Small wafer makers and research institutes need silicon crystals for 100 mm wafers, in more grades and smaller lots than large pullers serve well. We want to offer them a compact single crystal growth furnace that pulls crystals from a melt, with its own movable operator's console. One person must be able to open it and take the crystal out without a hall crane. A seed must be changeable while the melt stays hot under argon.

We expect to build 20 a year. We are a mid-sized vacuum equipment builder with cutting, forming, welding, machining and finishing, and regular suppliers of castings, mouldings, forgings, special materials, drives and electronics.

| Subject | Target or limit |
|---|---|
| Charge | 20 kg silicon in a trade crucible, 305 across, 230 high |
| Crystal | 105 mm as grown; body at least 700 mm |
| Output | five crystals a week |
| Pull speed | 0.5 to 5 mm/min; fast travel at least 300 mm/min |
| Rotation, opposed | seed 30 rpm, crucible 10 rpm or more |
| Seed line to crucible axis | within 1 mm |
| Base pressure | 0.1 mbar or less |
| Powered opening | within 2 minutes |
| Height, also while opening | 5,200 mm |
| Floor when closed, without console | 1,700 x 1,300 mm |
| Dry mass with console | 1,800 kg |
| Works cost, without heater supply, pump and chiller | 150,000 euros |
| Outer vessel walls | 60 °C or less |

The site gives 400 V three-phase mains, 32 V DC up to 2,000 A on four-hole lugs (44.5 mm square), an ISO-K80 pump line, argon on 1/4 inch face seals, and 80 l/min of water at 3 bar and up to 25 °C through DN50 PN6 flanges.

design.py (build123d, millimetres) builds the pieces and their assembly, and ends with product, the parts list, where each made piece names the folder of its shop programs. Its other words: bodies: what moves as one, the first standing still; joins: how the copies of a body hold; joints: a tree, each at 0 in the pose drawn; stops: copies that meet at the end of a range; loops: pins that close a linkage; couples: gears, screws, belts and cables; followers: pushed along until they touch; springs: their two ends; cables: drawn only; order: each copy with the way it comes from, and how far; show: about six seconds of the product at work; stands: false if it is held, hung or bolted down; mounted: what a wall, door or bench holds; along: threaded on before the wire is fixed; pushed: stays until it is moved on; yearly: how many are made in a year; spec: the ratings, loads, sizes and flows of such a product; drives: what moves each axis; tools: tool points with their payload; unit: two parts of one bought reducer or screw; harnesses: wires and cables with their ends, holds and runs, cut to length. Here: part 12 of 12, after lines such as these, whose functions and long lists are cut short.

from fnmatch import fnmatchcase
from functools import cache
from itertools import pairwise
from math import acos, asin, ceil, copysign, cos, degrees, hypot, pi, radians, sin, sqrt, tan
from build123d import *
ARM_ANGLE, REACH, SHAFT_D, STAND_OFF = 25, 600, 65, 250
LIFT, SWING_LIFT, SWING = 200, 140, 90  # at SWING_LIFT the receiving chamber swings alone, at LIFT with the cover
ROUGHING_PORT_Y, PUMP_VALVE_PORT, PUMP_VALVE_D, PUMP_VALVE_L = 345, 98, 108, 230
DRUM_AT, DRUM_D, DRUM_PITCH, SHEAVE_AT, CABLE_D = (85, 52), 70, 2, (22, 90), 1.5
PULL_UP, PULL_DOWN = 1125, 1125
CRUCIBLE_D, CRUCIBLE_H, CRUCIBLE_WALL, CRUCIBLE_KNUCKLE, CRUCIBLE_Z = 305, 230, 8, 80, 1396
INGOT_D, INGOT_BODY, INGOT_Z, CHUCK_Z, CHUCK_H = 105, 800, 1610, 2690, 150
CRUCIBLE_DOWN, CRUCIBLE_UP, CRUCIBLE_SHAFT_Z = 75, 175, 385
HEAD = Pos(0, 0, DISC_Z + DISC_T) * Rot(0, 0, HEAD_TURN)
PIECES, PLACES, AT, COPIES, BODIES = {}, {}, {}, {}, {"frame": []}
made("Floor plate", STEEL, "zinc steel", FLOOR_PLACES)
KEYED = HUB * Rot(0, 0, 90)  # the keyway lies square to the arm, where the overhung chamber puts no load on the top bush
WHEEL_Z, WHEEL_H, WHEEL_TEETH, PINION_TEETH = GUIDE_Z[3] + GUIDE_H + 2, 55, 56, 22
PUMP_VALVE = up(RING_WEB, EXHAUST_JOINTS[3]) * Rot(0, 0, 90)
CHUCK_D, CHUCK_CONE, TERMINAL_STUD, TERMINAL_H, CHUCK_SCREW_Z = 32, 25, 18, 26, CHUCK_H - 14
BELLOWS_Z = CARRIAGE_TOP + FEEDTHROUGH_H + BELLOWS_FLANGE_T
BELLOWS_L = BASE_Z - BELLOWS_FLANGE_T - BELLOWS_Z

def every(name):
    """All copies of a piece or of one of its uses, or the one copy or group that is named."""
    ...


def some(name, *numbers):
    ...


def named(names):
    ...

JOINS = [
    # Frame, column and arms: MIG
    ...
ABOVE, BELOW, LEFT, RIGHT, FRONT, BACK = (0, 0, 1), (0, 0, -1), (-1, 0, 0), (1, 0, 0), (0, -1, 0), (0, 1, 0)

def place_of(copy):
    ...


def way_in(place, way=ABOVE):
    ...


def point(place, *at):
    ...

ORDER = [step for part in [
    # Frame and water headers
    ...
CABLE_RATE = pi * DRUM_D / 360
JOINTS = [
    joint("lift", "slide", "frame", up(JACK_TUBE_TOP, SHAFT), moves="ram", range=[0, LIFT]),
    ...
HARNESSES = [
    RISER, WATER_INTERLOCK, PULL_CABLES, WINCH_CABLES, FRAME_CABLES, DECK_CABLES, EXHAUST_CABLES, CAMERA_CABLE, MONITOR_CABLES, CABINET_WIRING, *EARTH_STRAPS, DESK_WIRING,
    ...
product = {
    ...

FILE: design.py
    "pieces": PIECES,
    "bodies": BODIES,
    "joins": JOINS,
    "joints": JOINTS,
    "stops": [{"joint": "lift", "at": 0, "between": ["Valve flange-1", "Cover neck-1"]},
              {"joint": "lift", "at": LIFT, "between": ["Jack nut-1", "Jack bush-1"]},
              {"joint": "swing", "at": 0, "between": named("Home rail, Home screw")},
              {"joint": "crucible lift", "at": -CRUCIBLE_DOWN, "between": ["Carriage plate-1", "Stop post-1"]},
              {"joint": "crucible lift", "at": CRUCIBLE_UP, "between": ["Carriage plate-1", "Stop post-2"]},
              {"joint": "flap", "at": 90, "between": ["Flap-1", "Valve flange-1"]},
              {"joint": "door", "at": 0, "between": ["Door-1", "Door frame-1"]},
              {"joint": "door", "at": 120, "between": ["Door knuckle-1", "Door frame-1"]}],
    "loops": [{"between": ["upper", "swing wheel"], "type": "slot", "at": point(KEYED, SHAFT_D / 2 - 3, 0, WHEEL_Z + 27), "axis": way_in(KEYED, RIGHT), "along": ABOVE}],
    "followers": [{"joint": "cover.slide", "between": ["Cover hub-1", "Lift collar-1"], "toward": -1}, {"joint": "cover.turn", "between": named("Cover hub, Collar pin"), "pushed": True}],
    "couples": [{"follows": "jack screw", "drive": "lift", "ratio": -90, "between": ["Jack screw-1", "Jack nut-1"], "unit": True},
                {"follows": "ball screw", "drive": "crucible lift", "ratio": -72, "between": ["Ball screw-1", "Ball nut-1"], "unit": True},
                {"follows": "swing pinion", "drive": "swing wheel", "between": ["Swing pinion-1", "Swing wheel-1"], "belt": "Swing belt-1"},
                {"follows": "seed motor", "drive": "seed rotation", "between": named("Seed motor pulley, Spindle pulley"), "belt": "Seed belt-1"},
                {"follows": "crucible motor", "drive": "crucible rotation", "between": named("Crucible motor pulley, Crucible pulley"), "belt": every("Crucible belt")[0]},
                {"follows": "pull motor", "drive": "winch", "between": named("Pull pulley, Drum pulley"), "belt": every("Pull belt")[0]},
                {"follows": "drum", "drive": "winch", "ratio": DRUM_PITCH / 360, "between": ["Cable drum-1", "Drum nut-1"]},
                {"follows": "pull", "drive": "winch", "ratio": CABLE_RATE, "drum": "Cable drum-1"}],
    # The bellows is a seal that stretches with the carriage and carries nothing
    "springs": [{"copy": "Shaft bellows-1", "from": ["carriage", [0, 0, BELLOWS_Z]], "to": ["frame", [0, 0, BELLOWS_Z + BELLOWS_L]]}],
    # Supplies; the heater's rectifier, the pump and the chiller stand apart:
    #   32 V DC 1900 A   rectifier > bus plates > four electrodes > heater, water-cooled cables 4 x 240 mm2
    #   400 V 3~ 6 A     mains 5x1.5 > isolator Q0 > breakers F1 (lift, swing), F2 (drives) and F3 (control, console)
    #   230 V 2 A        F3 > power backup > computer and monitors, 3x1 and 3x0.75
    #   24 V 3.8 A and 48 V 10 A   supplies G1 and G2
    # Motors, all behind the contactor K1:
    #   lift 0.6 A and swing 0.3 A, each with its brake: reversing starters K2 and K3
    #   stroke 2.6 A: servo drive T1; crucible, seed and pull, 2.6 A each: drives T2 to T4, pull through the slip ring
    # On the switched 24 V: the flap, 0.7 A by the reversing relay K4, and the throttle, 0.9 A.
    # The interface board switches the roughing valve, 0.2 A, and the pump valve, 0.15 A, each on 2x0.25; both shut when the 24 V goes.
    # The controller in the desk reaches drives, throttle, gas, rectifier, camera and interface board over RS-485.
    # It trims the pull speed by the camera's diameter, and the heater by the pyrometer.
    # Protective earth: mains > cabinet > its door, and the frame > console shelf > desk, each wire on studs of its own.
    # The stop button opens the safety relay K0, which cuts the rectifier, and the drives twice: by K1, and by the safe stop inputs of K2, K3 and T1 to T4.
    # The cabinet's door switch breaks both ways. K1's mirror contact lies in the reset loop, so a welded K1 bars the next start.
    # The water relay K5 cuts the rectifier when one of the seven circuits stands still, or the main jacket's outlet or the return is over 50 C; the controller reads it too.
    # The controller's program bars the lift under vacuum, stops it at SWING_LIFT, bars the swing below that, and runs both only while the pendant's key is held.
    "cables": [{"d": CABLE_D, "finish": "steel", "through": [  # tungsten rope 7 x 19
        ["head", point(HEAD, DRUM_AT[0] + 13, 0, DRUM_AT[1] + 32.5)], ["head", point(HEAD, SHEAVE_AT[0] + 8, 0, SHEAVE_AT[1] + 20.5)],
        ["head", point(HEAD, SHEAVE_AT[0] - 12.5, 0, SHEAVE_AT[1] + 18)], ["head", point(HEAD, 0, 0, SHEAVE_AT[1]), BELOW]]},
               {"d": CABLE_D, "finish": "steel", "through": [["head", point(HEAD, 0, 0, SHEAVE_AT[1]), BELOW], ["seed", [0, 0, CHUCK_Z + CHUCK_H + TERMINAL_H], BELOW]]}],
    "harnesses": HARNESSES,
    # Drives T1 and T4 limit the current of crucible lift and winch to what bearings and belt bear; their "brake" is a self-locking worm
    "drives": [{"joint": "lift", "by": ["Lift motor case-1", "Lift motor output-1"], "rated": 8500, "peak": 15000, "speed": 6.2, "brake": True},
               {"joint": "swing", "by": ["Swing motor case-1", "Swing motor shaft-1"], "rated": 60, "peak": 90, "speed": 2.2, "brake": True},
               {"joint": "seed rotation", "by": ["Seed motor case-1", "Seed motor shaft-1"], "rated": 15, "peak": 22, "speed": 300, "brake": False},
               {"joint": "winch", "by": ["Pull motor case-1", "Pull motor shaft-1"], "rated": 20, "peak": 30, "speed": 10, "brake": True},
               {"joint": "crucible lift", "by": ["Stroke motor case-1", "Stroke motor output-1"], "rated": 9000, "peak": 14000, "speed": 2.5, "brake": True},
               {"joint": "crucible rotation", "by": ["Crucible motor case-1", "Crucible motor shaft-1"], "rated": 15, "peak": 22, "speed": 300, "brake": False},
               {"joint": "flap", "by": ["Flap motor case-1", "Flap motor shaft-1"], "rated": 12, "peak": 20, "speed": 30, "brake": True},
               {"joint": "throttle", "by": ["Throttle body-1", "Throttle vane-1"], "rated": 2.5, "peak": 3, "speed": 45, "brake": False}],
    "tools": [{"on": "Seed chuck-1", "at": [0, 0, CHUCK_Z], "payload_kg": 25}, {"on": "Crucible-1", "at": [0, 0, CRUCIBLE_Z + 80], "payload_kg": 20}],
    "stands": False,
    "mounted": every("Floor plate"),
    "order": ORDER,
    "show": [{"move": {"winch": -PULL_UP / CABLE_RATE, "seed rotation": 720, "crucible rotation": -360, "crucible lift": 160}, "seconds": 2.5},
             {"move": {"flap": 90, "throttle": 90}, "seconds": 0.5},
             {"move": {"lift": SWING_LIFT}, "seconds": 0.8},
             {"move": {"swing": SWING}, "seconds": 1.5},
             {"move": {"flap": 0}, "seconds": 0.4},
             {"move": {"winch": 1100}, "seconds": 1.7}],
    "spec": {"grams": 1550000, "mbar": 0.05, "bar": 3, "rpm": 50, "watts": 60000, "range_c": [20, 1500],
             "mates": [[copy, face, point(place_of(copy), 0, 0, z), way_in(place_of(copy), way)] for copy, face, z, way in [
                 *[(copy, "ISO-K80 flange", 0, BELOW) for copy in (*some("Exhaust flange", 3, 4, 5), "Pump valve-1")], *[(copy, "KF25 flange", 0, BELOW) for copy in every("KF25 stub")],
                 ("KF16 stub-1", "KF16 flange", 0, BELOW), ("Argon fitting-1", "face seal 1/4 male", 30, ABOVE), ("Flow controller-1", "face seal 1/4 male", -62, BELOW)]]
             + [["Pump valve-1", "ISO-K80 flange", point(PUMP_VALVE, PUMP_VALVE_PORT, 0, PUMP_VALVE_PORT), way_in(PUMP_VALVE, RIGHT)]],
             "vacuum": named("Base plate, Lower wall, Main wall, Inner dome, Cover neck, Valve flange, Valve wall, Door, Receiving tube, Level bellows, Winch housing, Shaft bellows, Side pipe"),
             "wetted": named("Supply header, Return header, Lower jacket, Main jacket, Outer dome, Valve jacket, Receiving jacket, Window seat, Electrode, Crucible shaft"),
             "meets": ["Ar", "SiO", "water"],
             "loads": [{"in": copy, "bar": 3} for copy in named("Supply header, Lower jacket, Main jacket, Outer dome, Receiving jacket")],
             "flows": [{"of": "water", "bar": 3, "in": point(AT["Water flange"][0]), "out": point(AT["Water flange"][1]), "bore": 7},
                       {"of": "argon", "bar": 0.2, "in": point(AT["Argon fitting"][0], 0, 0, 25), "out": point(PUMP_VALVE, PUMP_VALVE_PORT - 5, 0, PUMP_VALVE_PORT), "open": {"throttle": 0}, "shut": {"throttle": 90}, "bore": 4}]},
}
